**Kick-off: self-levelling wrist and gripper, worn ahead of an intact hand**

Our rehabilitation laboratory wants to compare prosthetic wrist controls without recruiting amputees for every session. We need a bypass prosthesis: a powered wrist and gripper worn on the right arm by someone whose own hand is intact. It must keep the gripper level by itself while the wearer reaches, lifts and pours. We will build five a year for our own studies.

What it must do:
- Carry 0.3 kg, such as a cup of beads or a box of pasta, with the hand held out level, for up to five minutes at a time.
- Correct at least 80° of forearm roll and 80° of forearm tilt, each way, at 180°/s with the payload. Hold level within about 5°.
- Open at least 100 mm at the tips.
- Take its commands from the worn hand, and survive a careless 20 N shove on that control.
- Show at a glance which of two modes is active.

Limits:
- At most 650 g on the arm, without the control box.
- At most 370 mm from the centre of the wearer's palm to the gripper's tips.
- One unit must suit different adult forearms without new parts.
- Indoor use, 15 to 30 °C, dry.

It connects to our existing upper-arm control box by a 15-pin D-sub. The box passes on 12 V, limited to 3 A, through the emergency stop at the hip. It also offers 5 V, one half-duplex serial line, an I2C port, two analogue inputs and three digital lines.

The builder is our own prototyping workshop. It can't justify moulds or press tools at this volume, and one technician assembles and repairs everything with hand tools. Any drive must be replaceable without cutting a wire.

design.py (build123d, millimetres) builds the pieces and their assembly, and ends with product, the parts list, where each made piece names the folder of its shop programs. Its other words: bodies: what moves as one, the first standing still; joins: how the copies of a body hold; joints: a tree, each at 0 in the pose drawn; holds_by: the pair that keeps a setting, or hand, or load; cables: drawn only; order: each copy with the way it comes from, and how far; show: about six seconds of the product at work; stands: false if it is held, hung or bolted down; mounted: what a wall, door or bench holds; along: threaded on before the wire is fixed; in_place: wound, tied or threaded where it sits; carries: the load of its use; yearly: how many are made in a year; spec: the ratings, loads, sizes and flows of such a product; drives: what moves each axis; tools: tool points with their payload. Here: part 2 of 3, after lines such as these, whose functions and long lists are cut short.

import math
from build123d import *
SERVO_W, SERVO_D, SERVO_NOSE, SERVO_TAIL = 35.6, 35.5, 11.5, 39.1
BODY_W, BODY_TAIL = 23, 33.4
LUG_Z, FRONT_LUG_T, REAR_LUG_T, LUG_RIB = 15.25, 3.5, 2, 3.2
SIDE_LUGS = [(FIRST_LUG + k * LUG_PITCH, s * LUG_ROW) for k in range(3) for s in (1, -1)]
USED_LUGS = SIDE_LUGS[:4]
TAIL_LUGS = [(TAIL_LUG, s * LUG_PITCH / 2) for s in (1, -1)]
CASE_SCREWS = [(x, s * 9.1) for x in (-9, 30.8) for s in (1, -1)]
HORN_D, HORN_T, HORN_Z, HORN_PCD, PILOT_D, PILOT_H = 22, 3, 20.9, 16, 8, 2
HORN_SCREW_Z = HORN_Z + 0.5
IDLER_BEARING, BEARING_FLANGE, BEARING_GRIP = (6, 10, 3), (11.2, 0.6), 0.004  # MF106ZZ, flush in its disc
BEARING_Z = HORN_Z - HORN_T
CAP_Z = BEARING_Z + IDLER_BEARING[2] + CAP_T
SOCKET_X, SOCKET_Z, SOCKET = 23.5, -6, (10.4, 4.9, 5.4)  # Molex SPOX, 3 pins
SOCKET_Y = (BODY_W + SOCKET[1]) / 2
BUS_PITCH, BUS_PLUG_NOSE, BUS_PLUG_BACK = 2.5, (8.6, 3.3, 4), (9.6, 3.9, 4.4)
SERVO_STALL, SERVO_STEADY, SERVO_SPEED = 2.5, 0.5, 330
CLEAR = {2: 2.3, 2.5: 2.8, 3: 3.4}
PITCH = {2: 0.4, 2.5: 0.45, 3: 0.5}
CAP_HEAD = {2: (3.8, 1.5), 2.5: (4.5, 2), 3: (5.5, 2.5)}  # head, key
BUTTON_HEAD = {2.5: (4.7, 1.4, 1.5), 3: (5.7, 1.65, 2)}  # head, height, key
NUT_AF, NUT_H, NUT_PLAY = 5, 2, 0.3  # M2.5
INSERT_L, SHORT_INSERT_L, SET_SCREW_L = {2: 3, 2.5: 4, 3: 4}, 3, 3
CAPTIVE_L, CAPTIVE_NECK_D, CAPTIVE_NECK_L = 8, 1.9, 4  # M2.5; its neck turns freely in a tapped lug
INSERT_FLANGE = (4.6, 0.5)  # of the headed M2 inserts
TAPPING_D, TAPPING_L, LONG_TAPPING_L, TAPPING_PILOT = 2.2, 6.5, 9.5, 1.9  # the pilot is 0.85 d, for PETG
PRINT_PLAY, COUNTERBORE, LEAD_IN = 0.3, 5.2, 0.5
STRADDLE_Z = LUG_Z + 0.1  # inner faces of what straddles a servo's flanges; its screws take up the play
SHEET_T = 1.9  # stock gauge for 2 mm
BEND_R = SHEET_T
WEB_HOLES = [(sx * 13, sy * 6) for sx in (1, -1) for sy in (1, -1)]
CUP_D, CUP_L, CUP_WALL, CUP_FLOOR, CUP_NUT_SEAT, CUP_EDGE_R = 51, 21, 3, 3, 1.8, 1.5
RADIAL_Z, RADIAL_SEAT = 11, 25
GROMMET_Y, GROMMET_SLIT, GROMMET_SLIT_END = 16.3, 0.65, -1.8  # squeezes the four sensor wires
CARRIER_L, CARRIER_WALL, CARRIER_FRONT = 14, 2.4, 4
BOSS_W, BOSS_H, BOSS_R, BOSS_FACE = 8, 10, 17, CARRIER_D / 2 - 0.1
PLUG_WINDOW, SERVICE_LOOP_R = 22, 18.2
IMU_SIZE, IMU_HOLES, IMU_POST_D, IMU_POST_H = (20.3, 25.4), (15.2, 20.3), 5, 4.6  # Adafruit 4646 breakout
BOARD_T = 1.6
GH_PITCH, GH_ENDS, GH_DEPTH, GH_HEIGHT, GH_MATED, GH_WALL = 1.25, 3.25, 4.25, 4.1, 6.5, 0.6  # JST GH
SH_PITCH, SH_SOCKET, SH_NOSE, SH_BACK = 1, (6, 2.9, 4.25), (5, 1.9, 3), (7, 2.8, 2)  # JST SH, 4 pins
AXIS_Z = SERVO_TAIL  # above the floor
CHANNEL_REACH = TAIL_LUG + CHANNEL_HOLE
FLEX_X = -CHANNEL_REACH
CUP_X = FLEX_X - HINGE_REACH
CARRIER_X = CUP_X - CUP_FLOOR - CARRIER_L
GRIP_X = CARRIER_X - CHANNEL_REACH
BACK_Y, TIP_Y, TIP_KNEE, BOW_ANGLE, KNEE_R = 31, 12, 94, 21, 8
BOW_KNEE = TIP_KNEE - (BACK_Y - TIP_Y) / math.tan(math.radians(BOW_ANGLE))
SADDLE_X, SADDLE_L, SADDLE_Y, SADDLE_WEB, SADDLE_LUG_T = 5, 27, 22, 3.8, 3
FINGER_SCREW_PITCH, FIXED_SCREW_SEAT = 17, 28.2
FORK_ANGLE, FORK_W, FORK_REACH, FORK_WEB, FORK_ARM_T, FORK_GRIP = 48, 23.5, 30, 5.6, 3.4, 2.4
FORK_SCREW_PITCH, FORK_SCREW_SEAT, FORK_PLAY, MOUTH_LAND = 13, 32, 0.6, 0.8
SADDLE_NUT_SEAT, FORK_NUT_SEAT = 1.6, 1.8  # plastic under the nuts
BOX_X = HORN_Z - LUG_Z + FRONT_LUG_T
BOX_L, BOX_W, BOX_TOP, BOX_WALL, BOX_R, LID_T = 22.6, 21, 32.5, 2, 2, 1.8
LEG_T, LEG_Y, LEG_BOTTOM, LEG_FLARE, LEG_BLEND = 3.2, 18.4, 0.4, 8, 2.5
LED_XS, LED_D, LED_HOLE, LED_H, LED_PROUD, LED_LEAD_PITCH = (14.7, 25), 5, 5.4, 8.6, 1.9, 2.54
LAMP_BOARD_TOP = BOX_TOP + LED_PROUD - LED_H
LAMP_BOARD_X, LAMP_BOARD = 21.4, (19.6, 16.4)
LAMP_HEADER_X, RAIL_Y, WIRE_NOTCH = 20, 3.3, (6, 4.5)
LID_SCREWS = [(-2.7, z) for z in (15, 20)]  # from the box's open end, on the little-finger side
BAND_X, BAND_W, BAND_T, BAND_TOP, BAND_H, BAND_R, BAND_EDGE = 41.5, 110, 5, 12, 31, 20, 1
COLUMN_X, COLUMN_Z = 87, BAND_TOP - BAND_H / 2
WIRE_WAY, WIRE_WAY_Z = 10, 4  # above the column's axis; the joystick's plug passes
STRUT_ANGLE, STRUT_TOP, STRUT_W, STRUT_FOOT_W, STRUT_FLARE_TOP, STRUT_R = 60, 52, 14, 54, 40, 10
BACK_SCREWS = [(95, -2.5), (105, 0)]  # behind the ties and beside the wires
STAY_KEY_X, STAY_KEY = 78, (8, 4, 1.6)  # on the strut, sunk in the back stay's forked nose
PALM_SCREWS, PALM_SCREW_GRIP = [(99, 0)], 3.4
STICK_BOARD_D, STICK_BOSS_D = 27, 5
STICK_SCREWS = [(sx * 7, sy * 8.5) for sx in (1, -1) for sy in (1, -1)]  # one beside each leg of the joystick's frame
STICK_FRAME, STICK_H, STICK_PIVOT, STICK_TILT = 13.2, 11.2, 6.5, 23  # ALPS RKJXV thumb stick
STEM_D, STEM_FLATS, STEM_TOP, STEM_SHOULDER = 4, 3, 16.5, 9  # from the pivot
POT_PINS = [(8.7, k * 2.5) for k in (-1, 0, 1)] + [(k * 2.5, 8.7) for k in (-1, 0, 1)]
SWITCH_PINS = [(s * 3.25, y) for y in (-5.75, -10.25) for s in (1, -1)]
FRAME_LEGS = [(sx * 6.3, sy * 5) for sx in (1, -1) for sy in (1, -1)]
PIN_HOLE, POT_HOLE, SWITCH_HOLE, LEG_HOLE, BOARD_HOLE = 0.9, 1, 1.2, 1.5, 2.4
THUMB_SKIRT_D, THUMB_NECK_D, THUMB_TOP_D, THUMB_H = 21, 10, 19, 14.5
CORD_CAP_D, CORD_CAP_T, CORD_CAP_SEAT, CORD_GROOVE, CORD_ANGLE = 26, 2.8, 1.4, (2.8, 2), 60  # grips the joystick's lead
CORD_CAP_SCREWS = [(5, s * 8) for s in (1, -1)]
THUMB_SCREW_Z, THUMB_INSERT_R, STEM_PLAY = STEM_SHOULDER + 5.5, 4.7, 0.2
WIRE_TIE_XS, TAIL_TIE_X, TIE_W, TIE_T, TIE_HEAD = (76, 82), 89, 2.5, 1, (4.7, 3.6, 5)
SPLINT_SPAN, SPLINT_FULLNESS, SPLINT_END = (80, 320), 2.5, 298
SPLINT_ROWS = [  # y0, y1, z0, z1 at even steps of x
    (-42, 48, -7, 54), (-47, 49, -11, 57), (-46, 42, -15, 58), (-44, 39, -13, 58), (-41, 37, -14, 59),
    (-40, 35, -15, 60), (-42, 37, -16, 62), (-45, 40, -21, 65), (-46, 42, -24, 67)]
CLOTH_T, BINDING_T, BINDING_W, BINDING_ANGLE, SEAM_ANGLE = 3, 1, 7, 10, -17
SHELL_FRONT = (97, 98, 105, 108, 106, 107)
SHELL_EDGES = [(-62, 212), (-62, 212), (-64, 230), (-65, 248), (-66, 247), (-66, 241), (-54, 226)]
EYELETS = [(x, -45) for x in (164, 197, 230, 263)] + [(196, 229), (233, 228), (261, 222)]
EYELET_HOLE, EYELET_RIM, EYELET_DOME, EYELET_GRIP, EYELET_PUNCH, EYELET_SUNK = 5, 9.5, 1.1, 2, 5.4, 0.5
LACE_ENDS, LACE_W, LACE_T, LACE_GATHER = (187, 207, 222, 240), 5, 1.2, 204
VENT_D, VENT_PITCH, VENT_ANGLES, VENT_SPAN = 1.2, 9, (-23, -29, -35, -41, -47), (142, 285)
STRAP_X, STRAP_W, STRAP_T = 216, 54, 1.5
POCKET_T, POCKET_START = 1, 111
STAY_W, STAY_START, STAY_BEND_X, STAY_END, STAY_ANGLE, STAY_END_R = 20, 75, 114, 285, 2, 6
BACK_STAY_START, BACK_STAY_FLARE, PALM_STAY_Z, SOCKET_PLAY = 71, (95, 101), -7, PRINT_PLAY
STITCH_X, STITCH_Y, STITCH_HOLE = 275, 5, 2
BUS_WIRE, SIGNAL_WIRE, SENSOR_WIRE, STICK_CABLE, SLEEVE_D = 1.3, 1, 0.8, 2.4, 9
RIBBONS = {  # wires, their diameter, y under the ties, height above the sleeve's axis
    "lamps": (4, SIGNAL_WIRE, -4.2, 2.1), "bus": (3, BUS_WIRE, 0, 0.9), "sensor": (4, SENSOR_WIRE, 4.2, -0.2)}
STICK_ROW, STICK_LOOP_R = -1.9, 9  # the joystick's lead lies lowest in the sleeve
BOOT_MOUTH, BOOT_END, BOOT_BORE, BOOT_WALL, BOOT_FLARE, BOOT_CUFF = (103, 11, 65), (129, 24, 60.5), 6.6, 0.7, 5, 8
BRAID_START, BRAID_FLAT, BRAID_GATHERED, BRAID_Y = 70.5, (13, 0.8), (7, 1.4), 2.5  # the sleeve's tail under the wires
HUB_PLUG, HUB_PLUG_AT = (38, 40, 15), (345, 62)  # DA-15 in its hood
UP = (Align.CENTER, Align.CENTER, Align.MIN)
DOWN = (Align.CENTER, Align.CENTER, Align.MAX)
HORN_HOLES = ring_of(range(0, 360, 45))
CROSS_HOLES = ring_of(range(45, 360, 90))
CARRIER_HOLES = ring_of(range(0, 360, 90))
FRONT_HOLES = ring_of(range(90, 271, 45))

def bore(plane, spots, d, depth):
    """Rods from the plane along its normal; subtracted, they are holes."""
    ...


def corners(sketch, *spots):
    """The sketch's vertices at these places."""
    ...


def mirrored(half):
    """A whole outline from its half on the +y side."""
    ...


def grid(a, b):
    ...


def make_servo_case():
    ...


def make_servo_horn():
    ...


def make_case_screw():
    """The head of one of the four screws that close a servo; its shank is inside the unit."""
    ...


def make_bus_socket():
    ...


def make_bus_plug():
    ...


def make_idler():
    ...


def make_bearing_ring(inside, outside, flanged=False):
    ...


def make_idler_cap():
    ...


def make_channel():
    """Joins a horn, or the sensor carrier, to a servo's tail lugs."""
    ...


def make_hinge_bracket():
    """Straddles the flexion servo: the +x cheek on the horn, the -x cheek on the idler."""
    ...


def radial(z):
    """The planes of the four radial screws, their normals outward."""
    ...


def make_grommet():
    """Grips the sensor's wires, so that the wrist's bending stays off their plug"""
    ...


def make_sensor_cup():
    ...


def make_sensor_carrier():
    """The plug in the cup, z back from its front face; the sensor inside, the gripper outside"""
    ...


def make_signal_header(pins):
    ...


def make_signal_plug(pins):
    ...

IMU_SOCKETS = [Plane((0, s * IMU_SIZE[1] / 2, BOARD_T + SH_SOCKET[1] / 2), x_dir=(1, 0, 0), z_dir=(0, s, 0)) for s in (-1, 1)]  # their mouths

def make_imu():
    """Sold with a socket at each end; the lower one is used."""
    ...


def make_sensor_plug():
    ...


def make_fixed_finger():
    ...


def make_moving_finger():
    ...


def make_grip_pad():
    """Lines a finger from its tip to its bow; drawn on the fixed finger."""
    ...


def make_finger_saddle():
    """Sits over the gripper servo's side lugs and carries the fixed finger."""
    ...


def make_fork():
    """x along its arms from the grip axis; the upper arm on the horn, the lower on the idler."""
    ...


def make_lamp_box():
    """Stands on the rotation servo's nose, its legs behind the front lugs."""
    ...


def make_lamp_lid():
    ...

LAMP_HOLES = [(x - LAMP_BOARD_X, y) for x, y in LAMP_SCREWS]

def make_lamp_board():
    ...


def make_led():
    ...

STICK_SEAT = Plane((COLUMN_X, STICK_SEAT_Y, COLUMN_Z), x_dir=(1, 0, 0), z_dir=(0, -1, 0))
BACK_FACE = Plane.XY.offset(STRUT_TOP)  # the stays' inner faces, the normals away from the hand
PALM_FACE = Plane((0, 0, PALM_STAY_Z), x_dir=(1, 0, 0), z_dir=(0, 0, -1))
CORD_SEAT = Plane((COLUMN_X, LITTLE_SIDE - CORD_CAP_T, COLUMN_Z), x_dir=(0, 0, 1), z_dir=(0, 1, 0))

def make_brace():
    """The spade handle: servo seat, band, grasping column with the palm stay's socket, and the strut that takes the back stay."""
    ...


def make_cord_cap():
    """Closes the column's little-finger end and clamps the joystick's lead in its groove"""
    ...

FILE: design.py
def make_stick_board():
    with BuildPart() as board:
        Cylinder(STICK_BOARD_D / 2, BOARD_T, align=UP)
        add(bore(Plane.XY, STICK_SCREWS, BOARD_HOLE, BOARD_T), mode=Mode.SUBTRACT)
        for places, d in ((POT_PINS, POT_HOLE), (SWITCH_PINS, SWITCH_HOLE), (FRAME_LEGS, LEG_HOLE)):
            add(bore(Plane.XY, places, d, BOARD_T), mode=Mode.SUBTRACT)
    return board.part


def make_joystick_body():
    with BuildPart() as body:
        Box(STICK_FRAME, STICK_FRAME, STICK_H, align=UP)
        fillet(body.edges().filter_by(Axis.Z), 1)
        with PolarLocations(STICK_FRAME / 2, 2, 0, 180):  # the two potentiometers
            Box(3, 9.4, STICK_H, align=(Align.MIN, Align.CENTER, Align.MIN))
        with Locations((0, -STICK_FRAME / 2, 0)):  # the push switch
            Box(7.4, 4.4, STICK_PIVOT, align=(Align.CENTER, Align.MAX, Align.MIN))
        with Locations(*POT_PINS, *SWITCH_PINS):
            Box(0.5, 0.5, BOARD_T + 0.8, align=DOWN)
        with Locations(*FRAME_LEGS):
            Box(0.5, 1.1, BOARD_T + 0.8, align=DOWN)
        with Locations((0, 0, STICK_PIVOT)):
            Sphere(4.05, mode=Mode.SUBTRACT)
            Cone(2.3, 5.4, STICK_H - STICK_PIVOT, align=UP, mode=Mode.SUBTRACT)
    return body.part


def stem_section(play=0.0):
    with BuildSketch(Plane.XY.offset(STEM_SHOULDER), mode=Mode.PRIVATE) as section:
        Circle((STEM_D + play) / 2)
        Rectangle(STEM_FLATS + play, 2 * STEM_D, mode=Mode.INTERSECT)
    return section.sketch


def make_joystick_stem():
    with BuildPart() as stem:
        Sphere(4)
        Cylinder(STEM_D / 2, STEM_SHOULDER, align=UP)
        extrude(stem_section(), STEM_TOP - STEM_SHOULDER)
    return stem.part


def make_thumb_cap():
    """z from the joystick's pivot."""
    skirt, neck, top, z = THUMB_SKIRT_D / 2, THUMB_NECK_D / 2, THUMB_TOP_D / 2, STEM_SHOULDER
    with BuildPart() as cap:
        with BuildSketch(Plane.XZ) as profile:
            with BuildLine():
                Polyline((0, z + THUMB_H), (0, z), (skirt, z), (skirt, z + 1))
                RadiusArc((skirt, z + 1), (neck, z + 4), -14)
                Polyline((neck, z + 4), (neck, z + 8), (top, z + 10), (top, z + 12.5))
                TangentArc((0, z + THUMB_H), (top, z + 12.5), tangent=(1, 0))
            make_face()
            fillet(corners(profile, (neck, z + 4), (neck, z + 8), (top, z + 10), (top, z + 12.5)), 1)
        revolve(axis=Axis.Z)
        extrude(stem_section(STEM_PLAY), STEM_TOP - STEM_SHOULDER + 0.5, mode=Mode.SUBTRACT)
        add(bore(Plane.YZ, [(0, THUMB_SCREW_Z)], 3, top), mode=Mode.SUBTRACT)  # for the set screw's insert
    return cap.part


BOOT = Plane(BOOT_MOUTH, x_dir=Vector(0, 0, 1).cross(Vector(BOOT_END) - Vector(BOOT_MOUTH)), z_dir=Vector(BOOT_END) - Vector(BOOT_MOUTH))  # y is up
BOOT_L = math.dist(BOOT_MOUTH, BOOT_END)


def make_sleeve_boot():
    """Heat-shrink, glued by its lining to the braided sleeve and to every lead. The wires leave the braid at its mouth; the emptied
    braid runs on as a tail under all three ties, where it takes the tether's pull and beds the wires off the stay."""
    neck, cuff, flare = BOOT_BORE / 2, SLEEVE_D / 2, BOOT_L - BOOT_CUFF
    inside = [(neck, 0), (neck, flare - BOOT_FLARE), (cuff, flare), (cuff, BOOT_L)]
    side = Plane(BOOT.origin, x_dir=BOOT.x_dir, z_dir=-BOOT.y_dir)
    lying = [(BRAID_START, 0, BRAID_FLAT), (WIRE_TIE_XS[-1] + TIE_W / 2, 0, BRAID_FLAT), *((TAIL_TIE_X + s * TIE_W / 2, BRAID_Y, BRAID_GATHERED) for s in (-1, 1))]
    with BuildPart() as boot:
        for x, y, size in lying:
            with BuildSketch(Plane.YZ.offset(x)):
                with Locations((y, STRUT_TOP + SHEET_T + size[1] / 2)):
                    SlotOverall(*size)
        for z, drop, size in ((-1, BRAID_GATHERED[1] / 2, (BOOT_BORE - 1, BRAID_GATHERED[1])), (BOOT_CUFF, BOOT_WALL / 2, (2, BOOT_WALL / 2))):
            with BuildSketch(BOOT.offset(z)):
                with Locations((0, -neck - drop)):
                    SlotOverall(*size)
        loft(ruled=True)
        with BuildSketch(side):
            Polygon(*inside, *[(r + BOOT_WALL, z) for r, z in inside[::-1]], align=None)
        revolve(axis=Axis(BOOT.origin, BOOT.z_dir))
    return boot.part


def make_cable_tie(over_wires):
    """Closed round the strut, the back stay, and the wires or the sleeve's gathered tail on it; z from the strut's top."""
    half = STRUT_W / 2
    held = Edge.make_line((-half, -BAND_T), (-half, SHEET_T)), Edge.make_line((half, -BAND_T), (half, SHEET_T))
    if over_wires:  # y, z and diameter of the rounds that it bears on
        rounds = [(y + s * (count - 1) * d / 2, SHEET_T + BRAID_FLAT[1] + d / 2, d) for count, d, y, _ in RIBBONS.values() for s in (1, -1)]
    else:
        width, d = BRAID_GATHERED
        rounds = [(BRAID_Y + s * (width - d) / 2, SHEET_T + d / 2, d) for s in (1, -1)]
    with BuildPart() as tie:
        with BuildSketch(Plane.YZ):
            room = make_hull([*held, *(Edge.make_circle(d / 2, Plane((y, z, 0))) for y, z, d in rounds)])
            offset(amount=TIE_T)
            add(room, mode=Mode.SUBTRACT)
        extrude(amount=TIE_W / 2, both=True)
        with BuildSketch(Plane.XZ.offset(half)):
            with Locations((0, TIE_HEAD[2] / 2)):
                RectangleRounded(TIE_HEAD[0], TIE_HEAD[2], 1)
        extrude(amount=TIE_HEAD[1])
    return tie.part


def make_hub_plug():
    length, width, height = HUB_PLUG
    with BuildPart() as plug:
        with BuildSketch():
            Polygon(*mirrored([(0, 8), (length / 2, width / 2), (length, width / 2)])[::-1], align=None)
        extrude(amount=height / 2, both=True)
        fillet(plug.edges(), 1.5)
        with BuildSketch(Plane.YZ.offset(length)) as shell:  # D-sub, shell size A
            Trapezoid(25.2, 8.4, 80)
            fillet(shell.vertices(), 2)
            offset(amount=-0.5, mode=Mode.SUBTRACT)
        extrude(amount=6)
        add(bore(Plane.YZ, [(0, 0)], SLEEVE_D + 0.4, 10), mode=Mode.SUBTRACT)
    return plug.part


# ---------------------------------------------------------------- splint

def blend(values, t):
    """A smooth run through evenly spaced tuples; t goes from 0 to 1."""
    beyond = lambda a, b: tuple(2 * p - q for p, q in zip(a, b))
    values = [beyond(values[0], values[1]), *values, beyond(values[-1], values[-2])]
    k = max(min(int(t * (len(values) - 3)), len(values) - 4), 0)
    s = t * (len(values) - 3) - k
    return tuple(b + s * (c - a + s * (2 * a - 5 * b + 4 * c - d + s * (3 * (b - c) + d - a))) / 2 for a, b, c, d in zip(*values[k:k + 4]))


def splint_row(x):
    return blend(SPLINT_ROWS, (x - SPLINT_SPAN[0]) / (SPLINT_SPAN[1] - SPLINT_SPAN[0]))


def skin(x, angle, lift=0.0):
    """A point of the laced splint's outside, or lift above it."""
    y0, y1, z0, z1 = splint_row(x)
    s, c = math.sin(math.radians(angle)), math.cos(math.radians(angle))
    a, b = (y1 - y0) / 2 + lift, (z1 - z0) / 2 + lift
    r = (abs(s / a) ** SPLINT_FULLNESS + abs(c / b) ** SPLINT_FULLNESS) ** (-1 / SPLINT_FULLNESS)
    return Vector(x, (y0 + y1) / 2 + r * s, (z0 + z1) / 2 + r * c)


def skin_plane(x, angle, lift=0.0):
    along, around = skin(x + 1, angle) - skin(x - 1, angle), skin(x, angle + 1) - skin(x, angle - 1)
    return Plane(skin(x, angle), x_dir=along, z_dir=along.cross(around)).offset(lift)


def cloth(net, under, over, steps=(16, 16)):
    """A layer on the splint between two lifts. net: rows of (x, angle) or (x, angle, more lift) that span it."""
    net = [[(*spot, 0)[:3] for spot in row] for row in net]
    spots = [[blend([blend(row, u / steps[1]) for row in net], v / steps[0]) for u in range(steps[1] + 1)] for v in range(steps[0] + 1)]
    faces = [Face.make_surface_from_array_of_points([[skin(x, a, more + lift) for x, a, more in row] for row in spots], tol=0.02) for lift in (under, over)]
    rims = [Face.make_surface_from_curves(a, b) for a, b in zip(faces[0].edges(), faces[1].edges())]
    return Solid(Shell(faces + rims)).fix()


def shell_net(inset=0.0, low=None, high=None):
    """The shell's panel, inset from its edges, or the strip of it from angle low to high."""
    net, (first_low, first_high) = [], SHELL_EDGES[0]
    for k, (start, end) in enumerate(SHELL_EDGES):
        start = start + inset * BINDING_ANGLE if low is None else low
        end = end - inset * BINDING_ANGLE if high is None else high
        row = []
        for angle in (start + (end - start) * j / 7 for j in range(8)):
            front = blend([(x,) for x in SHELL_FRONT], (angle - first_low) / (first_high - first_low))[0] + inset * BINDING_W
            row.append((front + (SPLINT_END - inset * BINDING_W - front) * k / (len(SHELL_EDGES) - 1), angle))
        net.append(row)
    return net


def stay_rise(x):
    """How far a stay has left the brace's face at x."""
    return max(x - STAY_BEND_X, 0) * math.tan(math.radians(STAY_ANGLE))


def stay_side(start):
    """A stay from the side, on the XZ plane."""
    slant = math.radians(STAY_ANGLE)
    inner = [(start, 0), (STAY_BEND_X, 0), (STAY_END, stay_rise(STAY_END))]
    outer = [(STAY_END - SHEET_T * math.sin(slant), stay_rise(STAY_END) + SHEET_T * math.cos(slant)), (STAY_BEND_X - SHEET_T * math.tan(slant / 2), SHEET_T), (start, SHEET_T)]
    with BuildSketch(Plane.XZ, mode=Mode.PRIVATE) as side:
        Polygon(*inner, *outer, align=None)
        fillet(corners(side, inner[1]), BEND_R + SHEET_T)
        fillet(corners(side, outer[1]), BEND_R)
    return side.sketch


def make_splint_shell():
    """The padded wrap, bound at its edges, open along the thumb side, with a pocket for each stay."""
    with BuildPart() as shell:
        add(cloth(shell_net(), -CLOTH_T, BINDING_T, (24, 36)))
        add(cloth(shell_net(1, high=SEAM_ANGLE - 2), 0, 2, (24, 8)), mode=Mode.SUBTRACT)
        add(cloth(shell_net(1, low=SEAM_ANGLE + 2), 0, 2, (24, 32)), mode=Mode.SUBTRACT)
        for face, outward in ((BACK_FACE, 1), (PALM_FACE, -1)):  # each pocket is one layer of lining over its stay
            xs = [POCKET_START + (STAY_END + POCKET_T - POCKET_START) * k / 12 for k in range(13)]
            wall = [(x, splint_row(x)[3 if outward > 0 else 2] - outward * (CLOTH_T - 1)) for x in xs]
            lining = [(x, face.origin.Z + outward * (stay_rise(x) - POCKET_T)) for x in (xs[0], STAY_BEND_X, xs[-1])]
            with BuildSketch(Plane.XZ):
                Polygon(*lining, *wall[::-1], align=None)
            extrude(amount=STAY_W / 2 + POCKET_T, both=True)
            extrude(face * stay_side(COLUMN_X), STAY_W / 2, both=True, mode=Mode.SUBTRACT)
        add(bore(BACK_FACE, BACK_SCREWS[1:], 6.4, 10), mode=Mode.SUBTRACT)  # punched, so that the head bears on the stay
        seats = [skin_plane(*spot, -EYELET_SUNK) for spot in EYELETS]
        cuts = [(-2 * CLOTH_T, EYELET_PUNCH, 4 * CLOTH_T), (0, EYELET_RIM + 0.2, CLOTH_T), (-EYELET_GRIP - 2, EYELET_RIM + 0.2, 2)]
        for start, d, depth in cuts:
            add([hole for seat in seats for hole in bore(seat.offset(start), [(0, 0)], d, depth)], mode=Mode.SUBTRACT)
        vents = [skin_plane(x + k % 2 * VENT_PITCH / 2, angle, -CLOTH_T - 1) for k, angle in enumerate(VENT_ANGLES) for x in range(*VENT_SPAN, VENT_PITCH)]
        vents = [p for p in vents if all((p.origin - seat.origin).length > EYELET_RIM - 1 for seat in seats)]
        add([hole for p in vents for hole in bore(p, [(0, 0)], VENT_D, CLOTH_T + 2)], mode=Mode.SUBTRACT)
    return shell.part


def stay_outline(back, end):
    """A stay from above. The back stay narrows to the strut's width, and its nose is forked for the strut's key"""
    half = STAY_W / 2
    front = [(BACK_STAY_FLARE[1], half), (BACK_STAY_FLARE[0], STRUT_W / 2), (BACK_STAY_START, STRUT_W / 2)] if back else [(STAY_START, half)]
    with BuildSketch(mode=Mode.PRIVATE) as outline:
        Polygon(*mirrored([(end, half), *front]), align=None)
        if back:
            SlotCenterPoint((BACK_STAY_START, 0), (STAY_KEY_X + (STAY_KEY[0] - STAY_KEY[1]) / 2 + PRINT_PLAY, 0), STAY_KEY[1] + PRINT_PLAY, mode=Mode.SUBTRACT)
        fillet(outline.vertices().group_by(Axis.X)[-1], STAY_END_R)
        fillet(outline.vertices().group_by(Axis.X)[0], 2)
    return outline.sketch


def make_stay(back):
    """Screwed to the brace and stitched into its pocket; soft enough to be shaped to each wearer. z is away from the hand"""
    with BuildPart() as stay:
        extrude(stay_side(BAND_X), STAY_W / 2, both=True)
        extrude(stay_outline(back, STAY_END), STAY_W, both=True, mode=Mode.INTERSECT)
        add(bore(Plane.XY, BACK_SCREWS if back else PALM_SCREWS, CLEAR[3] if back else 3, SHEET_T), mode=Mode.SUBTRACT)
        add(bore(Plane.XY, [(STITCH_X, s * STITCH_Y) for s in (1, -1)], STITCH_HOLE, STAY_W), mode=Mode.SUBTRACT)
    return stay.part


THUMB_HOLE = [(132, 218, 0), (143, 232, 0), (156, 252, 4), (159, 268, 10), (158, 283, 9), (148, 298, 0), (146, 314, 0)]  # x, angle, flare
TONGUE_ROWS = [(170, 0.4), (190, 0.15), (215, 0.15), (245, 0.15), (278, 0.2)]  # x, and the share of the flare that is left there


def make_splint_tongue():
    """The elastic panel under the laces; its bound front edge flares over the root of the thumb."""
    net = [THUMB_HOLE, *([(x, angle, flare * share) for _, angle, flare in THUMB_HOLE] for x, share in TONGUE_ROWS)]
    binding = [[(x + shift, angle, flare * (1 - shift / 20)) for x, angle, flare in THUMB_HOLE] for shift in (1, BINDING_W)]
    with BuildPart() as tongue:
        add(cloth(net, -CLOTH_T - 2, -CLOTH_T, (16, 18)))
        add(cloth([[blend(row, 0.17 + 0.63 * k / 8) for k in range(9)] for row in binding], -CLOTH_T - 1, -CLOTH_T + BINDING_T, (3, 16)))
    return tongue.part


def make_splint_lace():
    """Up from each lower eyelet, and from each upper one back across the tongue, gathered under the arm."""
    under = BINDING_T + 0.1
    with BuildPart() as lace:
        for (x, angle), end in zip(EYELETS, LACE_ENDS):
            run = [(x, 361 + angle), (x + 0.45 * (end - x), 285), (x + 0.9 * (end - x), 245), (end, LACE_GATHER)]
            add(cloth([[(u - LACE_W / 2, a), (u + LACE_W / 2, a)] for u, a in run], under, under + LACE_T, (16, 3)))
            add(bore(skin_plane(x, angle - 1, -CLOTH_T), [(0, 0)], 3, CLOTH_T + under + LACE_T / 2))
        for (x, angle), (top, _), end in zip(EYELETS[len(LACE_ENDS):], EYELETS[1:], LACE_ENDS[1:]):  # these runs dive under the others
            meet = top + 0.4 * (end - top)
            run = [(x, angle - 1, 0), (x, (2 * angle + 289) / 3, 0), ((x + meet) / 2, (angle + 2 * 289) / 3, -0.4), (meet, 289, -0.7)]
            add(cloth([[(u - LACE_W / 2.5, a, sag), (u + LACE_W / 2.5, a, sag)] for u, a, sag in run], under, under + LACE_T, (16, 3)))
            add(bore(skin_plane(x, angle + 1, -CLOTH_T), [(0, 0)], 3, CLOTH_T + under + LACE_T / 2))
        ends = (LACE_ENDS[0] - LACE_W, LACE_ENDS[-1] + LACE_W)
        add(cloth([[(x, LACE_GATHER - 4), (x, LACE_GATHER + 4)] for x in ends], BINDING_T, under + LACE_T + 0.4, (8, 3)))
    return lace.part


def make_wrist_strap():
    """The wide elastic strap that draws the laces tight."""
    rows = [(8, -34), (-4, 25), (-10, 85), (-8, 142), (0, LACE_GATHER - 5)]
    with BuildPart() as strap:
        add(cloth([[(STRAP_X + skew, a), (STRAP_X + skew + STRAP_W, a)] for skew, a in rows], BINDING_T, BINDING_T + STRAP_T, (30, 8)))
    return strap.part


THUMB_STRAP = [(108, 119, 203), (105, 116, 228), (97, 111, 256), (88, 114, 278), (92, 129, 298), (97, 137, 316), (103, 138, 331), (116, 136, 340)]  # front, back, angle
PAD_VENTS = [(x + k * VENT_PITCH / 2, angle) for x, angle, count in ((101, 288, 2), (103, 297, 3), (105, 306, 4), (108, 315, 4), (114, 324, 3)) for k in range(count)]


def make_thumb_strap():
    """Comes from the palm through the web of the thumb and ends in a bound pad."""
    over = BINDING_T + CLOTH_T
    pad = [(99, 104, 266), (95, 112, 286), (100, 127, 305), (105, 131, 321), (116, 128, 331)]
    with BuildPart() as strap:
        add(cloth([[(a, angle), (b, angle)] for a, b, angle in THUMB_STRAP], BINDING_T, over, (28, 6)))
        add(cloth([[(a, angle), (b, angle)] for a, b, angle in pad], over - BINDING_T, over + 2, (16, 6)), mode=Mode.SUBTRACT)
        add([hole for spot in PAD_VENTS for hole in bore(skin_plane(*spot), [(0, 0)], VENT_D, 2 * over)], mode=Mode.SUBTRACT)
    return strap.part


def make_hook_tab():
    """Hook tape that fastens the thumb strap on the back of the hand."""
    net = [[(117, -19.5), (142, -19.5)], [(129, 6), (154, -3)], [(142, 33), (164, 15)]]
    with BuildPart() as tab:
        add(cloth(net, BINDING_T, BINDING_T + LACE_T, (10, 6)))
    return tab.part


def make_eyelet():
    with BuildPart() as eyelet:
        with BuildSketch(Plane.XZ):
            with BuildLine():
                back = -EYELET_GRIP - 0.4
                Polyline((EYELET_RIM / 2, 0), (EYELET_PUNCH / 2, 0), (EYELET_PUNCH / 2, -EYELET_GRIP), (EYELET_RIM / 2, -EYELET_GRIP),
                         (EYELET_RIM / 2, back), (EYELET_HOLE / 2, back), (EYELET_HOLE / 2, EYELET_DOME / 2))
                ThreePointArc((EYELET_HOLE / 2, EYELET_DOME / 2), ((EYELET_HOLE + EYELET_RIM) / 4, EYELET_DOME - 0.05), (EYELET_RIM / 2, 0))
            make_face()
        revolve(axis=Axis.Z)
    return eyelet.part


# ---------------------------------------------------------------- fasteners

def shank(d, length):
    with BuildPart(mode=Mode.PRIVATE) as pin:
        Cylinder(d / 2, length, align=DOWN)
        chamfer(pin.edges().sort_by(Axis.Z)[0], 0.12 * d)
    return pin.part


def make_cap_screw(d, length):
    head, key = CAP_HEAD[d]
    with BuildPart() as screw:
        Cylinder(head / 2, d, align=UP)
        chamfer(screw.edges().sort_by(Axis.Z)[-1], d / 10)
        add(shank(d, length))
        with BuildSketch(Plane.XY.offset(d)):
            RegularPolygon(key / 2, 6, major_radius=False)
        extrude(amount=-0.55 * d, mode=Mode.SUBTRACT)
    return screw.part


def make_button_screw(d, length):
    head, height, key = BUTTON_HEAD[d]
    with BuildPart() as screw:
        with BuildSketch(Plane.XZ):
            with BuildLine():
                Polyline((0.65 * key, height), (0, height), (0, 0), (head / 2, 0), (head / 2, height / 5))
                RadiusArc((head / 2, height / 5), (0.65 * key, height), -head / 2)
            make_face()
        revolve(axis=Axis.Z)
        add(shank(d, length))
        with BuildSketch(Plane.XY.offset(height)):
            RegularPolygon(key / 2, 6, major_radius=False)
        extrude(amount=-0.6 * height, mode=Mode.SUBTRACT)
    return screw.part


def make_captive_screw():
    with BuildPart() as screw:
        add(make_button_screw(2.5, CAPTIVE_L))
        with BuildSketch():
            Circle(CLEAR[2.5] / 2)
            Circle(CAPTIVE_NECK_D / 2, mode=Mode.SUBTRACT)
        extrude(amount=-CAPTIVE_NECK_L, mode=Mode.SUBTRACT)
    return screw.part


def make_set_screw():
    with BuildPart() as screw:
        add(shank(2, SET_SCREW_L))
        with BuildSketch():
            RegularPolygon(0.45, 6, major_radius=False)
        extrude(amount=-1.2, mode=Mode.SUBTRACT)
    return screw.part


def make_tapping_screw(length):
    with BuildPart() as screw:
        Cylinder(2.1, 1.8, align=UP)
        fillet(screw.edges().sort_by(Axis.Z)[-1], 0.8)
        Cylinder(TAPPING_D / 2, length - 1.8, align=DOWN)
        with Locations((0, 0, -length)):
            Cone(0.2, TAPPING_D / 2, 1.8, align=UP)
        with Locations((0, 0, 1.8)):
            for turn in (0, 90):
                Box(2.2, 0.5, 1, rotation=(0, 0, turn), align=DOWN, mode=Mode.SUBTRACT)
    return screw.part


def make_nut():
    with BuildPart() as nut:
        with BuildSketch():
            RegularPolygon(NUT_AF / 2, 6, major_radius=False)
            Circle(1.25, mode=Mode.SUBTRACT)
        extrude(amount=NUT_H)
    return nut.part


def make_insert(d, length=None):
    with BuildPart() as insert:
        Cylinder((d + 1) / 2, length or INSERT_L[d], align=DOWN)
        Hole(d / 2)
    return insert.part


def make_headed_insert():
    """Goes in from inside the carrier: the gripper hangs on its flange, and the channel is screwed against its tip"""
    with BuildPart() as insert:
        add(make_insert(2, CARRIER_FRONT))
        Cylinder(INSERT_FLANGE[0] / 2, INSERT_FLANGE[1], align=UP)
        Hole(1)
    return insert.part


# ---------------------------------------------------------------- where everything stands

def frame(origin, x_dir, z_dir):
    return Location(Plane(origin, x_dir=x_dir, z_dir=z_dir))


def spots(face, places, z=0.0, turn=0):
    return [face * Pos(*place, z) * Rot(0, 0, turn) for place in places]


BASE, FLIP = Pos(0, 0, AXIS_Z), Rot(180, 0, 0)
ROTATOR = BASE * frame((HORN_Z, 0, 0), (0, 0, -1), (-1, 0, 0))
FLEXOR = BASE * frame((FLEX_X, 0, 0), (1, 0, 0), (0, 1, 0))
GRIPPER = BASE * Pos(GRIP_X, 0, 0)
SERVOS = [ROTATOR, FLEXOR, GRIPPER]
FORK = GRIPPER * Rot(0, 0, 180 + FORK_ANGLE)

HORNS, IDLERS = [ROTATOR, FLEXOR, FORK], [FLEXOR * FLIP, FORK * FLIP]
CHANNELS = [servo * frame((CHANNEL_REACH, 0, 0), (0, 0, 1), (-1, 0, 0)) for servo in (FLEXOR, GRIPPER)]
HINGE = BASE * frame((CUP_X, 0, 0), (0, 1, 0), (1, 0, 0))
CUP = BASE * frame((CUP_X, 0, 0), (0, -1, 0), (-1, 0, 0))
CARRIER = BASE * frame((CARRIER_X, 0, 0), (0, 1, 0), (1, 0, 0))
IMU = CARRIER * Pos(0, 0, CARRIER_FRONT + IMU_POST_H)
SADDLE_FACE = GRIPPER * frame((SADDLE_X, 0, 0), (1, 0, 0), (0, 1, 0))
FORK_FACE = FORK * Plane.YZ.location
LAMPS = BASE * Pos(LAMP_BOARD_X, 0, LAMP_BOARD_TOP - BOARD_T)
LAMP_HEADER = LAMPS * Pos(LAMP_HEADER_X - LAMP_BOARD_X, 0, 0) * Rot(0, 0, 90) * FLIP
STICK = BASE * STICK_SEAT.location
STICK_HEADER = STICK * FLIP
PIVOT = STICK * Pos(0, 0, BOARD_T + STICK_PIVOT)
SOCKETS = [servo * Pos(SOCKET_X, s * SOCKET_Y, SOCKET_Z) for servo in SERVOS for s in (-1, 1)]
BUS_PLUGS = [SOCKETS[k] * Pos(0, 0, SOCKET[2]) for k in range(5)]
LAMP_PLUG, STICK_PLUG = (place * Pos(0, 0, GH_HEIGHT) for place in (LAMP_HEADER, STICK_HEADER))
SENSOR_PLUG = IMU * IMU_SOCKETS[0].location
LID = BASE * Pos(BOX_X + BOX_L, 0, 0)
CORD_CAP = BASE * CORD_SEAT.location
HUB = Pos(*HUB_PLUG_AT, HUB_PLUG[2] / 2)
BACK_STAY, PALM_STAY = BASE * BACK_FACE.location, BASE * PALM_FACE.location
NUT_Z = REAR_LUG_T - LUG_Z

M2X4, M2X5, M25X6, M25X10, M3X8 = "Screw M2x4", "Screw M2x5", "Screw M2.5x6", "Screw M2.5x10", "Screw M3x8"
B25X6, B25X8, B3X8, STAY_SCREW = "Button screw M2.5x6", "Button screw M2.5x8", "Button screw M3x8", "Stay screw M3x6"
TAPPER, SET_SCREW, NUT, INSERT2, INSERT25, INSERT3 = "Tapping screw", "Set screw M2x3", "Nut M2.5", "Insert M2", "Insert M2.5", "Insert M3"
CAPTIVE, SHORT_INSERT, HEADED_INSERT = "Captive screw M2.5x8", "Short insert M2.5", "Headed insert M2"
B3X6, LONG_TAPPER = "Button screw M3x6", "Long tapping screw"

SITES = {  # piece, body, places; each comes in along its own z
    "back inserts": (INSERT3, "brace", spots(BACK_STAY, BACK_SCREWS)),
    "back stay front": (B3X6, "brace", spots(BACK_STAY, BACK_SCREWS[:1], SHEET_T)),
    "back stay": (STAY_SCREW, "brace", spots(BACK_STAY, BACK_SCREWS[1:], SHEET_T)),
    "palm stay": (STAY_SCREW, "brace", spots(PALM_STAY, PALM_SCREWS, SHEET_T + PALM_SCREW_GRIP)),
    "cord cap": (TAPPER, "brace", spots(CORD_CAP, CORD_CAP_SCREWS, CORD_CAP_SEAT)),
    "joystick board": (LONG_TAPPER, "brace", spots(STICK, STICK_SCREWS, BOARD_T)),
    "thumb insert": (INSERT2, "stick", spots(PIVOT * Plane.YZ.location, [(0, THUMB_SCREW_Z)], THUMB_INSERT_R)),
    "thumb screw": (SET_SCREW, "stick", spots(PIVOT * Plane.YZ.location, [(0, THUMB_SCREW_Z)], STEM_FLATS / 2 + SET_SCREW_L)),
    "lamp board": (TAPPER, "brace", spots(LAMPS * FLIP, LAMP_HOLES)),
    "lamp lid": (TAPPER, "brace", spots(LID * Plane.ZX.location, [(z, x) for x, z in LID_SCREWS], BOX_W / 2)),
    "lamp box inserts": (SHORT_INSERT, "brace", spots(ROTATOR * FLIP, SIDE_LUGS[:2], FRONT_LUG_T + LEG_T - LUG_Z)),
    "lamp box": (CAPTIVE, "brace", spots(ROTATOR, SIDE_LUGS[:2], LUG_Z)),
    "seat inserts": (INSERT25, "brace", spots(ROTATOR, USED_LUGS, -LUG_Z)),
    "seat": (B25X6, "brace", spots(ROTATOR, USED_LUGS, NUT_Z)),
    "rotation horn centre": (M25X6, "wrist", spots(ROTATOR, [(0, 0)], HORN_SCREW_Z)),
    "rotation horn": (M2X4, "wrist", spots(ROTATOR, HORN_HOLES, HORN_Z + SHEET_T)),
    "flexion tail nuts": (NUT, "wrist", spots(FLEXOR, TAIL_LUGS, NUT_Z)),
    "flexion tail front": (B25X6, "wrist", spots(FLEXOR, TAIL_LUGS, STRADDLE_Z + SHEET_T)),
    "flexion tail back": (B25X6, "wrist", spots(FLEXOR * FLIP, TAIL_LUGS, STRADDLE_Z + SHEET_T)),
    "flexion cap": (B3X8, "wrist", spots(IDLERS[0], [(0, 0)], CAP_Z)),
    "flexion horn centre": (M25X6, "hand", spots(FLEXOR, [(0, 0)], HORN_SCREW_Z)),
    "flexion horn": (M2X4, "hand", spots(FLEXOR, FRONT_HOLES, HORN_Z + SHEET_T)),
    "flexion idler": (M2X4, "hand", spots(IDLERS[0], FRONT_HOLES, HORN_Z + SHEET_T)),
    "cup nuts": (NUT, "hand", spots(CUP, WEB_HOLES, CUP_NUT_SEAT)),
    "cup": (B25X6, "hand", spots(HINGE, WEB_HOLES, SHEET_T)),
    "radial inserts": (INSERT3, "hand", [CUP * plane.offset(BOSS_FACE).location for plane in radial(RADIAL_Z)]),
    "radial": (M3X8, "hand", [CUP * plane.offset(RADIAL_SEAT).location for plane in radial(RADIAL_Z)]),
    "carrier inserts": (HEADED_INSERT, "hand", spots(CARRIER, CARRIER_HOLES, CARRIER_FRONT)),
    "carrier": (M2X5, "hand", spots(CHANNELS[1], CARRIER_HOLES, SHEET_T)),
    "sensor": (TAPPER, "hand", spots(IMU, grid(*IMU_HOLES), BOARD_T)),
    "grip tail nuts": (NUT, "hand", spots(GRIPPER, TAIL_LUGS, NUT_Z)),
    "grip tail front": (B25X6, "hand", spots(GRIPPER, TAIL_LUGS, STRADDLE_Z + SHEET_T)),
    "grip tail back": (B25X6, "hand", spots(GRIPPER * FLIP, TAIL_LUGS, STRADDLE_Z + SHEET_T)),
    "saddle nuts": (NUT, "hand", spots(GRIPPER, USED_LUGS[::2], NUT_Z, 90)),
    "saddle front": (B25X6, "hand", spots(GRIPPER, USED_LUGS[::2], STRADDLE_Z + SADDLE_LUG_T)),
    "saddle back": (B25X8, "hand", spots(GRIPPER * FLIP, USED_LUGS[1::2], STRADDLE_Z + SADDLE_LUG_T)),
    "fixed finger nuts": (NUT, "hand", spots(SADDLE_FACE * FLIP, grid(FINGER_SCREW_PITCH, FINGER_SCREW_PITCH), SADDLE_NUT_SEAT - SADDLE_Y)),
    "fixed finger": (M25X10, "hand", spots(SADDLE_FACE, grid(FINGER_SCREW_PITCH, FINGER_SCREW_PITCH), FIXED_SCREW_SEAT)),
    "grip cap": (B3X8, "hand", spots(IDLERS[1], [(0, 0)], CAP_Z)),
    "grip horn centre": (M25X6, "jaw", spots(FORK, [(0, 0)], HORN_SCREW_Z)),
    "grip horn": (M2X5, "jaw", spots(FORK, CROSS_HOLES, HORN_Z + FORK_GRIP)),
    "grip idler": (M2X5, "jaw", spots(IDLERS[1], CROSS_HOLES, HORN_Z + FORK_GRIP)),
    "moving finger nuts": (NUT, "jaw", spots(FORK_FACE * FLIP, grid(FORK_SCREW_PITCH, FINGER_SCREW_PITCH), FORK_NUT_SEAT - FORK_REACH, 90)),
    "moving finger": (B25X6, "jaw", spots(FORK_FACE, grid(FORK_SCREW_PITCH, FINGER_SCREW_PITCH), FORK_SCREW_SEAT)),
    "spare nut": (NUT, "wrist", spots(FLEXOR, SIDE_LUGS[1:2], NUT_Z, 90)),  # parked with its screw in a free lug
    "spare screw": (B25X6, "wrist", spots(FLEXOR * FLIP, SIDE_LUGS[:1], LUG_Z)),
}
FASTENERS = [(piece, site, body, place) for site, (piece, body, places) in SITES.items() for place in places]


def copies_of(piece, shape):
    return [place * shape for name, _, _, place in FASTENERS if name == piece]


def at(site):
    """The names of the fasteners at a site."""
    piece = SITES[site][0]
    sites = [where for name, where, _, _ in FASTENERS if name == piece]
    return [f"{piece}-{k + 1}" for k, where in enumerate(sites) if where == site]


def way(place, local=(0, 0, 1)):
    """A direction of a placed piece, in the product."""
    return [round(v, 5) for v in (place * Pos(*local)).position - place.position]


def point(place, local=(0, 0, 0)):
    return [round(v, 3) for v in (place * Pos(*local)).position]


def wires(route, count, d, start, end):
    """count wires side by side. route: body, place from the rotation horn, and the step from one wire to the next."""
    cables = []
    for k in range(count):
        places = [Vector(place) + Vector(step) * (k - (count - 1) / 2) + Vector(0, 0, AXIS_Z) for _, place, step in route]
        ways = [Vector(start), *((b - a).normalized() + (c - b).normalized() for a, b, c in zip(places, places[1:], places[2:])), Vector(end)]
        through = [[body, [round(v, 2) for v in p], [round(v, 3) for v in w.normalized()]] for (body, _, _), p, w in zip(route, places, ways)]
        cables.append({"d": d, "finish": "black plastic", "through": through})
    return cables


def mouth(plug, height):
    """Where the wires leave a plug, from the rotation horn."""
    return Vector(point(plug, (0, 0, height))) - Vector(0, 0, AXIS_Z)


def in_sleeve(row, pitch):
    """Through the boot and the sleeve, row above their axis."""
    axis, route = [BOOT.origin, BOOT.origin + BOOT.z_dir * BOOT_CUFF, *SLEEVE], []
    for before, place, after in zip([axis[0], *axis], axis, [*axis[1:], axis[-1]]):
        along = ((place - before) / max((place - before).length, 1) + (after - place) / max((after - place).length, 1)).normalized()
        side = Z.cross(along).normalized()
        route.append(("brace", place + along.cross(side) * row, side * pitch))
    return route


def to_hub(ribbon, order=1):
    """On the sleeve's tail under the first two ties; then slack, over the third and past the stay's screws, into the boot."""
    _, d, y, row = RIBBONS[ribbon]
    bed, first, last = STRUT_TOP + SHEET_T + BRAID_FLAT[1] + d / 2, WIRE_TIE_XS[0], WIRE_TIE_XS[-1] + TIE_W / 2
    route = [("brace", (x, y, z), Y * d) for x, z in ((first - 14, bed - 2.4), (first - 8, bed), (first - 4, bed), (first, bed), (first + 5, bed))]
    start, end = Vector(last, y, bed), BOOT.origin + BOOT.y_dir * row
    arch = Edge.make_bezier(start, start + X * 7, end - BOOT.z_dir * 14, end)
    route += [("brace", arch @ t, Z.cross(arch % t).normalized() * d) for t in [k / 8 for k in range(8)]]
    return [(body, place, step * order) for body, place, step in route + in_sleeve(row, d)]


def stick_loop():
    """The joystick's lead comes off the splint's binding, and turns back into the boot."""
    centre = BOOT.origin + BOOT.y_dir * STICK_ROW + BOOT.x_dir * STICK_LOOP_R
    return [("brace", centre - BOOT.x_dir.rotate(Axis.Z, -angle) * STICK_LOOP_R - Z * (angle / 90) ** 2, X) for angle in range(150, 0, -30)]


def service_loop():
    """Half a turn round the sensor, so that the gripper comes 40 mm out of the cup with its lead plugged in"""
    bend, route = 4.2, []
    for angle in (0, 30, 60, 90):  # out of the plug, toward the thumb side
        out = Y.rotate(Axis.X, -angle)
        route.append(("hand", SENSOR_MOUTH + (out - Y) * bend, out * SH_PITCH))
    for angle, twist in ((26, 0), (44, 0), (65, 45), (90, 90), (115, 90), (140, 90)):  # the wires turn on edge for the grommet's slit
        out = -Z.rotate(Axis.X, -angle)
        step = (X * math.sin(math.radians(twist)) + out * math.cos(math.radians(twist))) * SENSOR_WIRE
        route.append(("hand", X * SENSOR_MOUTH.X + out * SERVICE_LOOP_R, step))
    return route


X, Y, Z = Vector(1, 0, 0), Vector(0, 1, 0), Vector(0, 0, 1)
BUS = [mouth(plug, BUS_PLUG_BACK[2]) for plug in BUS_PLUGS]
LAMP_MOUTH, STICK_MOUTH = (mouth(plug, GH_MATED - GH_HEIGHT) for plug in (LAMP_PLUG, STICK_PLUG))
SENSOR_MOUTH = mouth(SENSOR_PLUG, SH_BACK[2])
SLEEVE = [Vector(BOOT_END) - BOOT.z_dir * (BOOT_CUFF - 1), Vector(BOOT_END), Vector(BOOT_END) + BOOT.z_dir * BOOT_CUFF, skin(160, 52, 5.2), skin(180, 76, 5.2), skin(203, 103, 7.2), skin(235, 128, 8.5), skin(290, 135, 14),
          Vector(HUB_PLUG_AT[0] - 14, HUB_PLUG_AT[1], HUB_PLUG[2] / 2 - AXIS_Z), mouth(HUB * Pos(9, 0, 0), 0)]

BUS_IN = [("brace", BUS[0], Z * BUS_PITCH), ("brace", (10.5, 19, -20.5), Z * 2), ("brace", (17.5, 25, -12), (-1, 0, 1.3)), ("brace", (31, 22, 5), (-1, 0.8, 0.8)),
          ("brace", (40, 16, 30), (-0.7, 1.3, 0.7)), ("brace", (52, 3, 45), (-1, 1.5, 1)), *to_hub("bus")]
BUS_WRIST = [("brace", BUS[1], Z * BUS_PITCH), ("brace", (10, -19.5, -22), Z * 2.2), ("brace", (7, -32, -13), (-1.5, 0, 1.5)), ("brace", (22, -47, -2), (0, -1.5, 2.5)),
             ("brace", (38, -37, 12), (-1, 0, 2.5)), ("brace", (40, -12, 27), (-1.5, 0, 1)), ("brace", (32, 11, 35), (-1.2, -1, 0)), ("brace", (18, 17, 33), (0, -1.6, 0)),
             ("brace", (4, 16.5, 31), (0, -1.6, 0)), ("wrist", (-9, 15, 27), (-1.2, -1.2, 0)), ("wrist", (-18, 11, 18.5), X * -2.2), ("wrist", BUS[2], X * -BUS_PITCH)]
# It crosses the flexion joint outside the horn's cheek, clear of the bracket's sweep
BUS_HAND = [("wrist", BUS[3], X * BUS_PITCH), ("wrist", (-19.5, 10, -18.5), X * 2.2), ("wrist", (-20, 20, -23), X * 1.8), ("wrist", (-25, 29.5, -23), (1.1, 1.1, 0)),
            ("wrist", (-34, 31.5, -23), Y * 1.5), ("hand", (-50, 30.5, -24), Y * 1.5), ("hand", (-66, 22, -29), Y * 1.6),
            ("hand", (-85, -1, -32), (-1, 1.3, 0)), ("hand", (-98, -20, -25), (-1.5, 1, 0)), ("hand", (-99, -35, -8), X * -3), ("hand", (-97, -28, 6.5), X * -2.5),
            ("hand", (-101.5, -17.5, 10), (-1.4, 1, 0)), ("hand", (-107.5, -14.5, 8.5), X * -2.2), ("hand", BUS[4], X * -BUS_PITCH)]
SENSOR_LEAD = [*service_loop(), ("hand", (-78.2, -5.5, GROMMET_Y), X * SENSOR_WIRE), ("hand", (-76.8, -1.6, GROMMET_Y), (0.57, -0.57, 0)),
               *(("hand", (x, 0, GROMMET_Y), Y * -SENSOR_WIRE) for x in (CUP_X, CUP_X + 3.5)), ("hand", (-65.5, 3, 19.5), Y * -0.9), ("hand", (-63, 16, 33), (-0.4, -0.65, 0.4)),
               ("hand", (-50, 30, 44), (0, -0.5, 0.8)), ("brace", (-30, 37, 16), (0.8, 0, 0.4)), ("brace", (-10, 37, -2), (0, 0, 0.9)),
               ("brace", (16, 27, 19), (-0.4, -0.25, 0.8)), ("brace", (40, 9, 29), (-0.4, -0.8, 0.25)),
               ("brace", (55, 6, 42), Y * -0.9), *to_hub("sensor", order=-1)]
LAMP_LEAD = [("brace", LAMP_MOUTH, Y * GH_PITCH), ("brace", (25, 0, 12.7), Y * GH_PITCH), ("brace", (34, 0, 14.5), Y * GH_PITCH), ("brace", (41, -1, 18), Y * 1.2),
             ("brace", (55, -4.5, 42), Y * 1.2), *to_hub("lamps")]
# In the wire way, round its bend and under the cord cap: along the groove from the way's axis, and y
STICK_BEND = [(-3.5, -8), (-3.5, 25), (-3.5, 39), (-3.5, 46), (-3.4, 50), (-2.2, 54), (0.8, 57), (4.8, 58.2), (9, 58.2), (14, 58.4)]
STICK_RUN = [(102, 86, -1), (102.5, 66, 0), (100.5, 54, 2)]  # up the splint's front binding
GROOVE_WAY = X.rotate(Axis.Y, -CORD_ANGLE)
STICK_LEAD = [("brace", STICK_MOUTH, X), *(("brace", Vector(COLUMN_X, y, COLUMN_Z + WIRE_WAY_Z) + GROOVE_WAY * along, X) for along, y in STICK_BEND),
              *(("brace", skin(*spot), X) for spot in STICK_RUN), *stick_loop(), *in_sleeve(STICK_ROW, STICK_CABLE)]


def fit(*sites, travel=15):
    """Steps that put in the fasteners of these sites."""
    steps = []
    for site in sites:
        ways = [way(place) for place in SITES[site][2]]
        for direction in dict.fromkeys(map(tuple, ways)):
            steps.append({"put": [name for name, w in zip(at(site), ways) if tuple(w) == direction], "from": list(direction), "travel": travel})
    return steps


def put(names, direction=None, travel=30):
    names = [names] if isinstance(names, str) else names
    return {"put": names, "from": list(direction), "travel": travel} if direction else {"put": names}


def slip(name, *moves):
    """A step whose way out is several straight moves."""
    return {"put": [name], "path": [[round(v, 3) for v in move] for move in moves]}


def servo_parts(k):
    return [f"Servo case-{k}", *(f"Servo case screw-{4 * k - j}" for j in range(4)), f"Servo socket-{2 * k - 1}", f"Servo socket-{2 * k}"]


def servo(k):
    return put([*servo_parts(k), f"Servo horn-{k}"])


def lug_nuts(site, place):
    """Nuts slide into the lugs' pockets from the side."""
    steps = []
    for name, nut in zip(at(site), SITES[site][2]):
        x, y, _ = (place.inverse() * nut).position
        steps.append(put(name, way(place, (1, 0, 0) if x > BODY_TAIL else (0, math.copysign(1, y), 0)), 10))
    return steps


def plug_in(k):
    place = BUS_PLUGS[k - 1]
    return slip(f"Bus plug-{k}", Vector(way(place)) * (BUS_PLUG_NOSE[2] + 0.5), Vector(way(place, (0, -20 if k % 2 else 20, 0))))


def seat_screws():
    """Each is laid in between the servo's flanges, from the side."""
    return [slip(name, -X * 7, Y * math.copysign(15, place.position.Y)) for name, place in zip(at("seat"), SITES["seat"][2])]


def idler_set(k):
    """The bearing is pressed into its disc on the bench, by its flange."""
    return {"group": f"idler {k}", "steps": [put(f"Idler-{k}"), put([f"Idler bearing outer ring-{k}", f"Idler bearing inner ring-{k}"], way(IDLERS[k - 1]), 15)]}


def idler_cap_steps(k, site):
    return [put(f"Idler cap-{k}", way(IDLERS[k - 1]), 15), *fit(f"{site} cap", f"{site} horn centre", f"{site} horn")]


if __name__ == "__main__":
    case, horn, case_screw, socket, bus_plug = make_servo_case(), make_servo_horn(), make_case_screw(), make_bus_socket(), make_bus_plug()
    idler, idler_cap, channel, pad = make_idler(), make_idler_cap(), make_channel(), make_grip_pad()
    inner_ring, outer_ring = make_bearing_ring(IDLER_BEARING[0], 7.4), make_bearing_ring(7.44, IDLER_BEARING[1], flanged=True)
    led, tie, eyelet = make_led(), make_cable_tie(over_wires=True), make_eyelet()
    assembly = Compound(children=[
        BASE * make_brace(),  # Brace-1
        BASE * make_splint_shell(),  # Splint shell-1
        BASE * make_splint_tongue(),  # Splint tongue-1
        BASE * make_splint_lace(),  # Splint lace-1
        BASE * make_wrist_strap(),  # Wrist strap-1
        BASE * make_thumb_strap(),  # Thumb strap-1
        BASE * make_hook_tab(),  # Hook tab-1
        BACK_STAY * make_stay(back=True),  # Back stay-1
        PALM_STAY * make_stay(back=False),  # Palm stay-1
        *[BASE * skin_plane(*spot, -EYELET_SUNK).location * eyelet for spot in EYELETS],  # Eyelet
        STICK * make_stick_board(),  # Joystick board-1
        STICK * Pos(0, 0, BOARD_T) * make_joystick_body(),  # Joystick body-1
        PIVOT * make_joystick_stem(),  # Joystick stem-1
        PIVOT * make_thumb_cap(),  # Thumb cap-1
        STICK_HEADER * make_signal_header(5),  # Joystick header-1
        STICK_PLUG * make_signal_plug(5),  # Joystick plug-1
        CORD_CAP * make_cord_cap(),  # Cord cap-1
        BASE * make_lamp_box(),  # Lamp box-1
        LID * make_lamp_lid(),  # Lamp lid-1
        LAMPS * make_lamp_board(),  # Lamp board-1
        BASE * Pos(LED_XS[0], 0, LAMP_BOARD_TOP) * led,  # Green LED-1
        BASE * Pos(LED_XS[1], 0, LAMP_BOARD_TOP) * led,  # Blue LED-1
        LAMP_HEADER * make_signal_header(4),  # Lamp header-1
        LAMP_PLUG * make_signal_plug(4),  # Signal plug-1
        *[place * case for place in SERVOS],  # Servo case
        *[place * horn for place in HORNS],  # Servo horn
        *[place * case_screw for servo in SERVOS for place in spots(servo * FLIP, CASE_SCREWS, SERVO_D / 2 - 1.4)],  # Servo case screw
        *[place * socket for place in SOCKETS],  # Servo socket
        *[place * bus_plug for place in BUS_PLUGS],  # Bus plug
        *[place * idler for place in IDLERS],  # Idler
        *[place * Pos(0, 0, BEARING_Z) * outer_ring for place in IDLERS],  # Idler bearing outer ring
        *[place * Pos(0, 0, BEARING_Z) * inner_ring for place in IDLERS],  # Idler bearing inner ring
        *[place * idler_cap for place in IDLERS],  # Idler cap
        *[place * channel for place in CHANNELS],  # Channel
        HINGE * make_hinge_bracket(),  # Hinge bracket-1
        CUP * make_sensor_cup(),  # Sensor cup-1
        CUP * make_grommet(),  # Grommet-1
        CARRIER * make_sensor_carrier(),  # Sensor carrier-1
        IMU * make_imu(),  # IMU-1
        SENSOR_PLUG * make_sensor_plug(),  # Sensor plug-1
        GRIPPER * make_finger_saddle(),  # Finger saddle-1
        GRIPPER * make_fixed_finger(),  # Fixed finger-1
        FORK * make_fork(),  # Fork-1
        GRIPPER * make_moving_finger(),  # Moving finger-1
        *[place * pad for place in (GRIPPER, GRIPPER * FLIP)],  # Grip pad
        *[BASE * Pos(x, 0, STRUT_TOP) * tie for x in WIRE_TIE_XS],  # Cable tie
        BASE * Pos(TAIL_TIE_X, 0, STRUT_TOP) * make_cable_tie(over_wires=False),  # Sleeve tie-1
        BASE * make_sleeve_boot(),  # Sleeve boot-1
        HUB * make_hub_plug(),  # Hub plug-1
        *copies_of(M2X4, make_cap_screw(2, 4)),  # Screw M2x4
        *copies_of(M2X5, make_cap_screw(2, 5)),  # Screw M2x5
        *copies_of(M25X6, make_cap_screw(2.5, 6)),  # Screw M2.5x6
        *copies_of(M25X10, make_cap_screw(2.5, 10)),  # Screw M2.5x10
        *copies_of(M3X8, make_cap_screw(3, 8)),  # Screw M3x8
        *copies_of(B25X6, make_button_screw(2.5, 6)),  # Button screw M2.5x6
        *copies_of(B25X8, make_button_screw(2.5, 8)),  # Button screw M2.5x8
        *copies_of(B3X6, make_button_screw(3, 6)),  # Button screw M3x6
        *copies_of(B3X8, make_button_screw(3, 8)),  # Button screw M3x8
        *copies_of(STAY_SCREW, make_button_screw(3, 6)),  # Stay screw M3x6
        *copies_of(CAPTIVE, make_captive_screw()),  # Captive screw M2.5x8
        *copies_of(SET_SCREW, make_set_screw()),  # Set screw M2x3
        *copies_of(TAPPER, make_tapping_screw(TAPPING_L)),  # Tapping screw
        *copies_of(LONG_TAPPER, make_tapping_screw(LONG_TAPPING_L)),  # Long tapping screw
        *copies_of(NUT, make_nut()),  # Nut M2.5
        *copies_of(INSERT2, make_insert(2)),  # Insert M2
        *copies_of(HEADED_INSERT, make_headed_insert()),  # Headed insert M2
        *copies_of(INSERT25, make_insert(2.5)),  # Insert M2.5
        *copies_of(SHORT_INSERT, make_insert(2.5, SHORT_INSERT_L)),  # Short insert M2.5
        *copies_of(INSERT3, make_insert(3)),  # Insert M3
    ])

SERVO = "Dynamixel MX-28AT smart servo, 12 V, 1.4 A and 2.5 N m at stall, 193:1, with magnetic encoder"
SPLINT = "lace-up wrist splint, right, 200 mm, with two stay pockets"
JOYSTICK = "ALPS RKJXV thumb joystick, 2 x 10 k, spring-centred, with push switch, 5 V"
TIES = ["Cable tie-1", "Cable tie-2", "Sleeve tie-1"]
BEARING = "flanged ball bearing MF106ZZ, 6 x 10 x 3"
SPLINT_PARTS = ["Splint shell-1", "Splint tongue-1", "Splint lace-1", "Wrist strap-1", "Thumb strap-1", "Hook tab-1", *(f"Eyelet-{k + 1}" for k in range(len(EYELETS)))]


def tapped(d, places, start, end):
    return [{"male": False, "d": d, "pitch": PITCH[d], "from": [x, y, start], "to": [x, y, end]} for x, y in places]


def printed(folder, finish, material="PLA"):
    return {"folder": folder, "material": material, "finish": finish}


def bought(name, material, finish, grams, **more):
    return {"bought": name, "material": material, "finish": finish, "grams": grams, **more}


def on_body(body):
    return [name for site, (_, where, _) in SITES.items() if where == body for name in at(site)]


WHITE, BLACK, CREAM = "#f2f1ea plastic", "#1c1c1e plastic", "#efe6cb plastic"
HORN_THREADS = tapped(2, HORN_HOLES, HORN_Z, HORN_Z - HORN_T)
TIP_FORCE = 23  # at stall
THUMB_FORCE = 20  # a hard push, with the stick against its stop
RATING = {"rated": SERVO_STEADY, "peak": SERVO_STALL, "speed": SERVO_SPEED, "brake": False}
GRASP = [GRIP_X - (BOW_KNEE + TIP_KNEE) / 2, 0, AXIS_Z]  # where a cup lies between the pads

product = {
    "name": "Self-levelling wrist and gripper on a bypass brace",
    "yearly": 5,
    "pieces": {
        # What is clamped to a servo, or to an aluminium bracket that a servo warms, is PETG
        "Brace": printed("brace", BLACK, "PETG"),
        "Thumb cap": printed("thumb_cap", BLACK),
        "Cord cap": printed("cord_cap", BLACK),
        "Lamp box": printed("lamp_box", WHITE, "PETG"),
        "Lamp lid": printed("lamp_lid", WHITE, "PETG"),
        "Sensor cup": printed("sensor_cup", WHITE, "PETG"),
        "Sensor carrier": printed("sensor_carrier", WHITE, "PETG"),
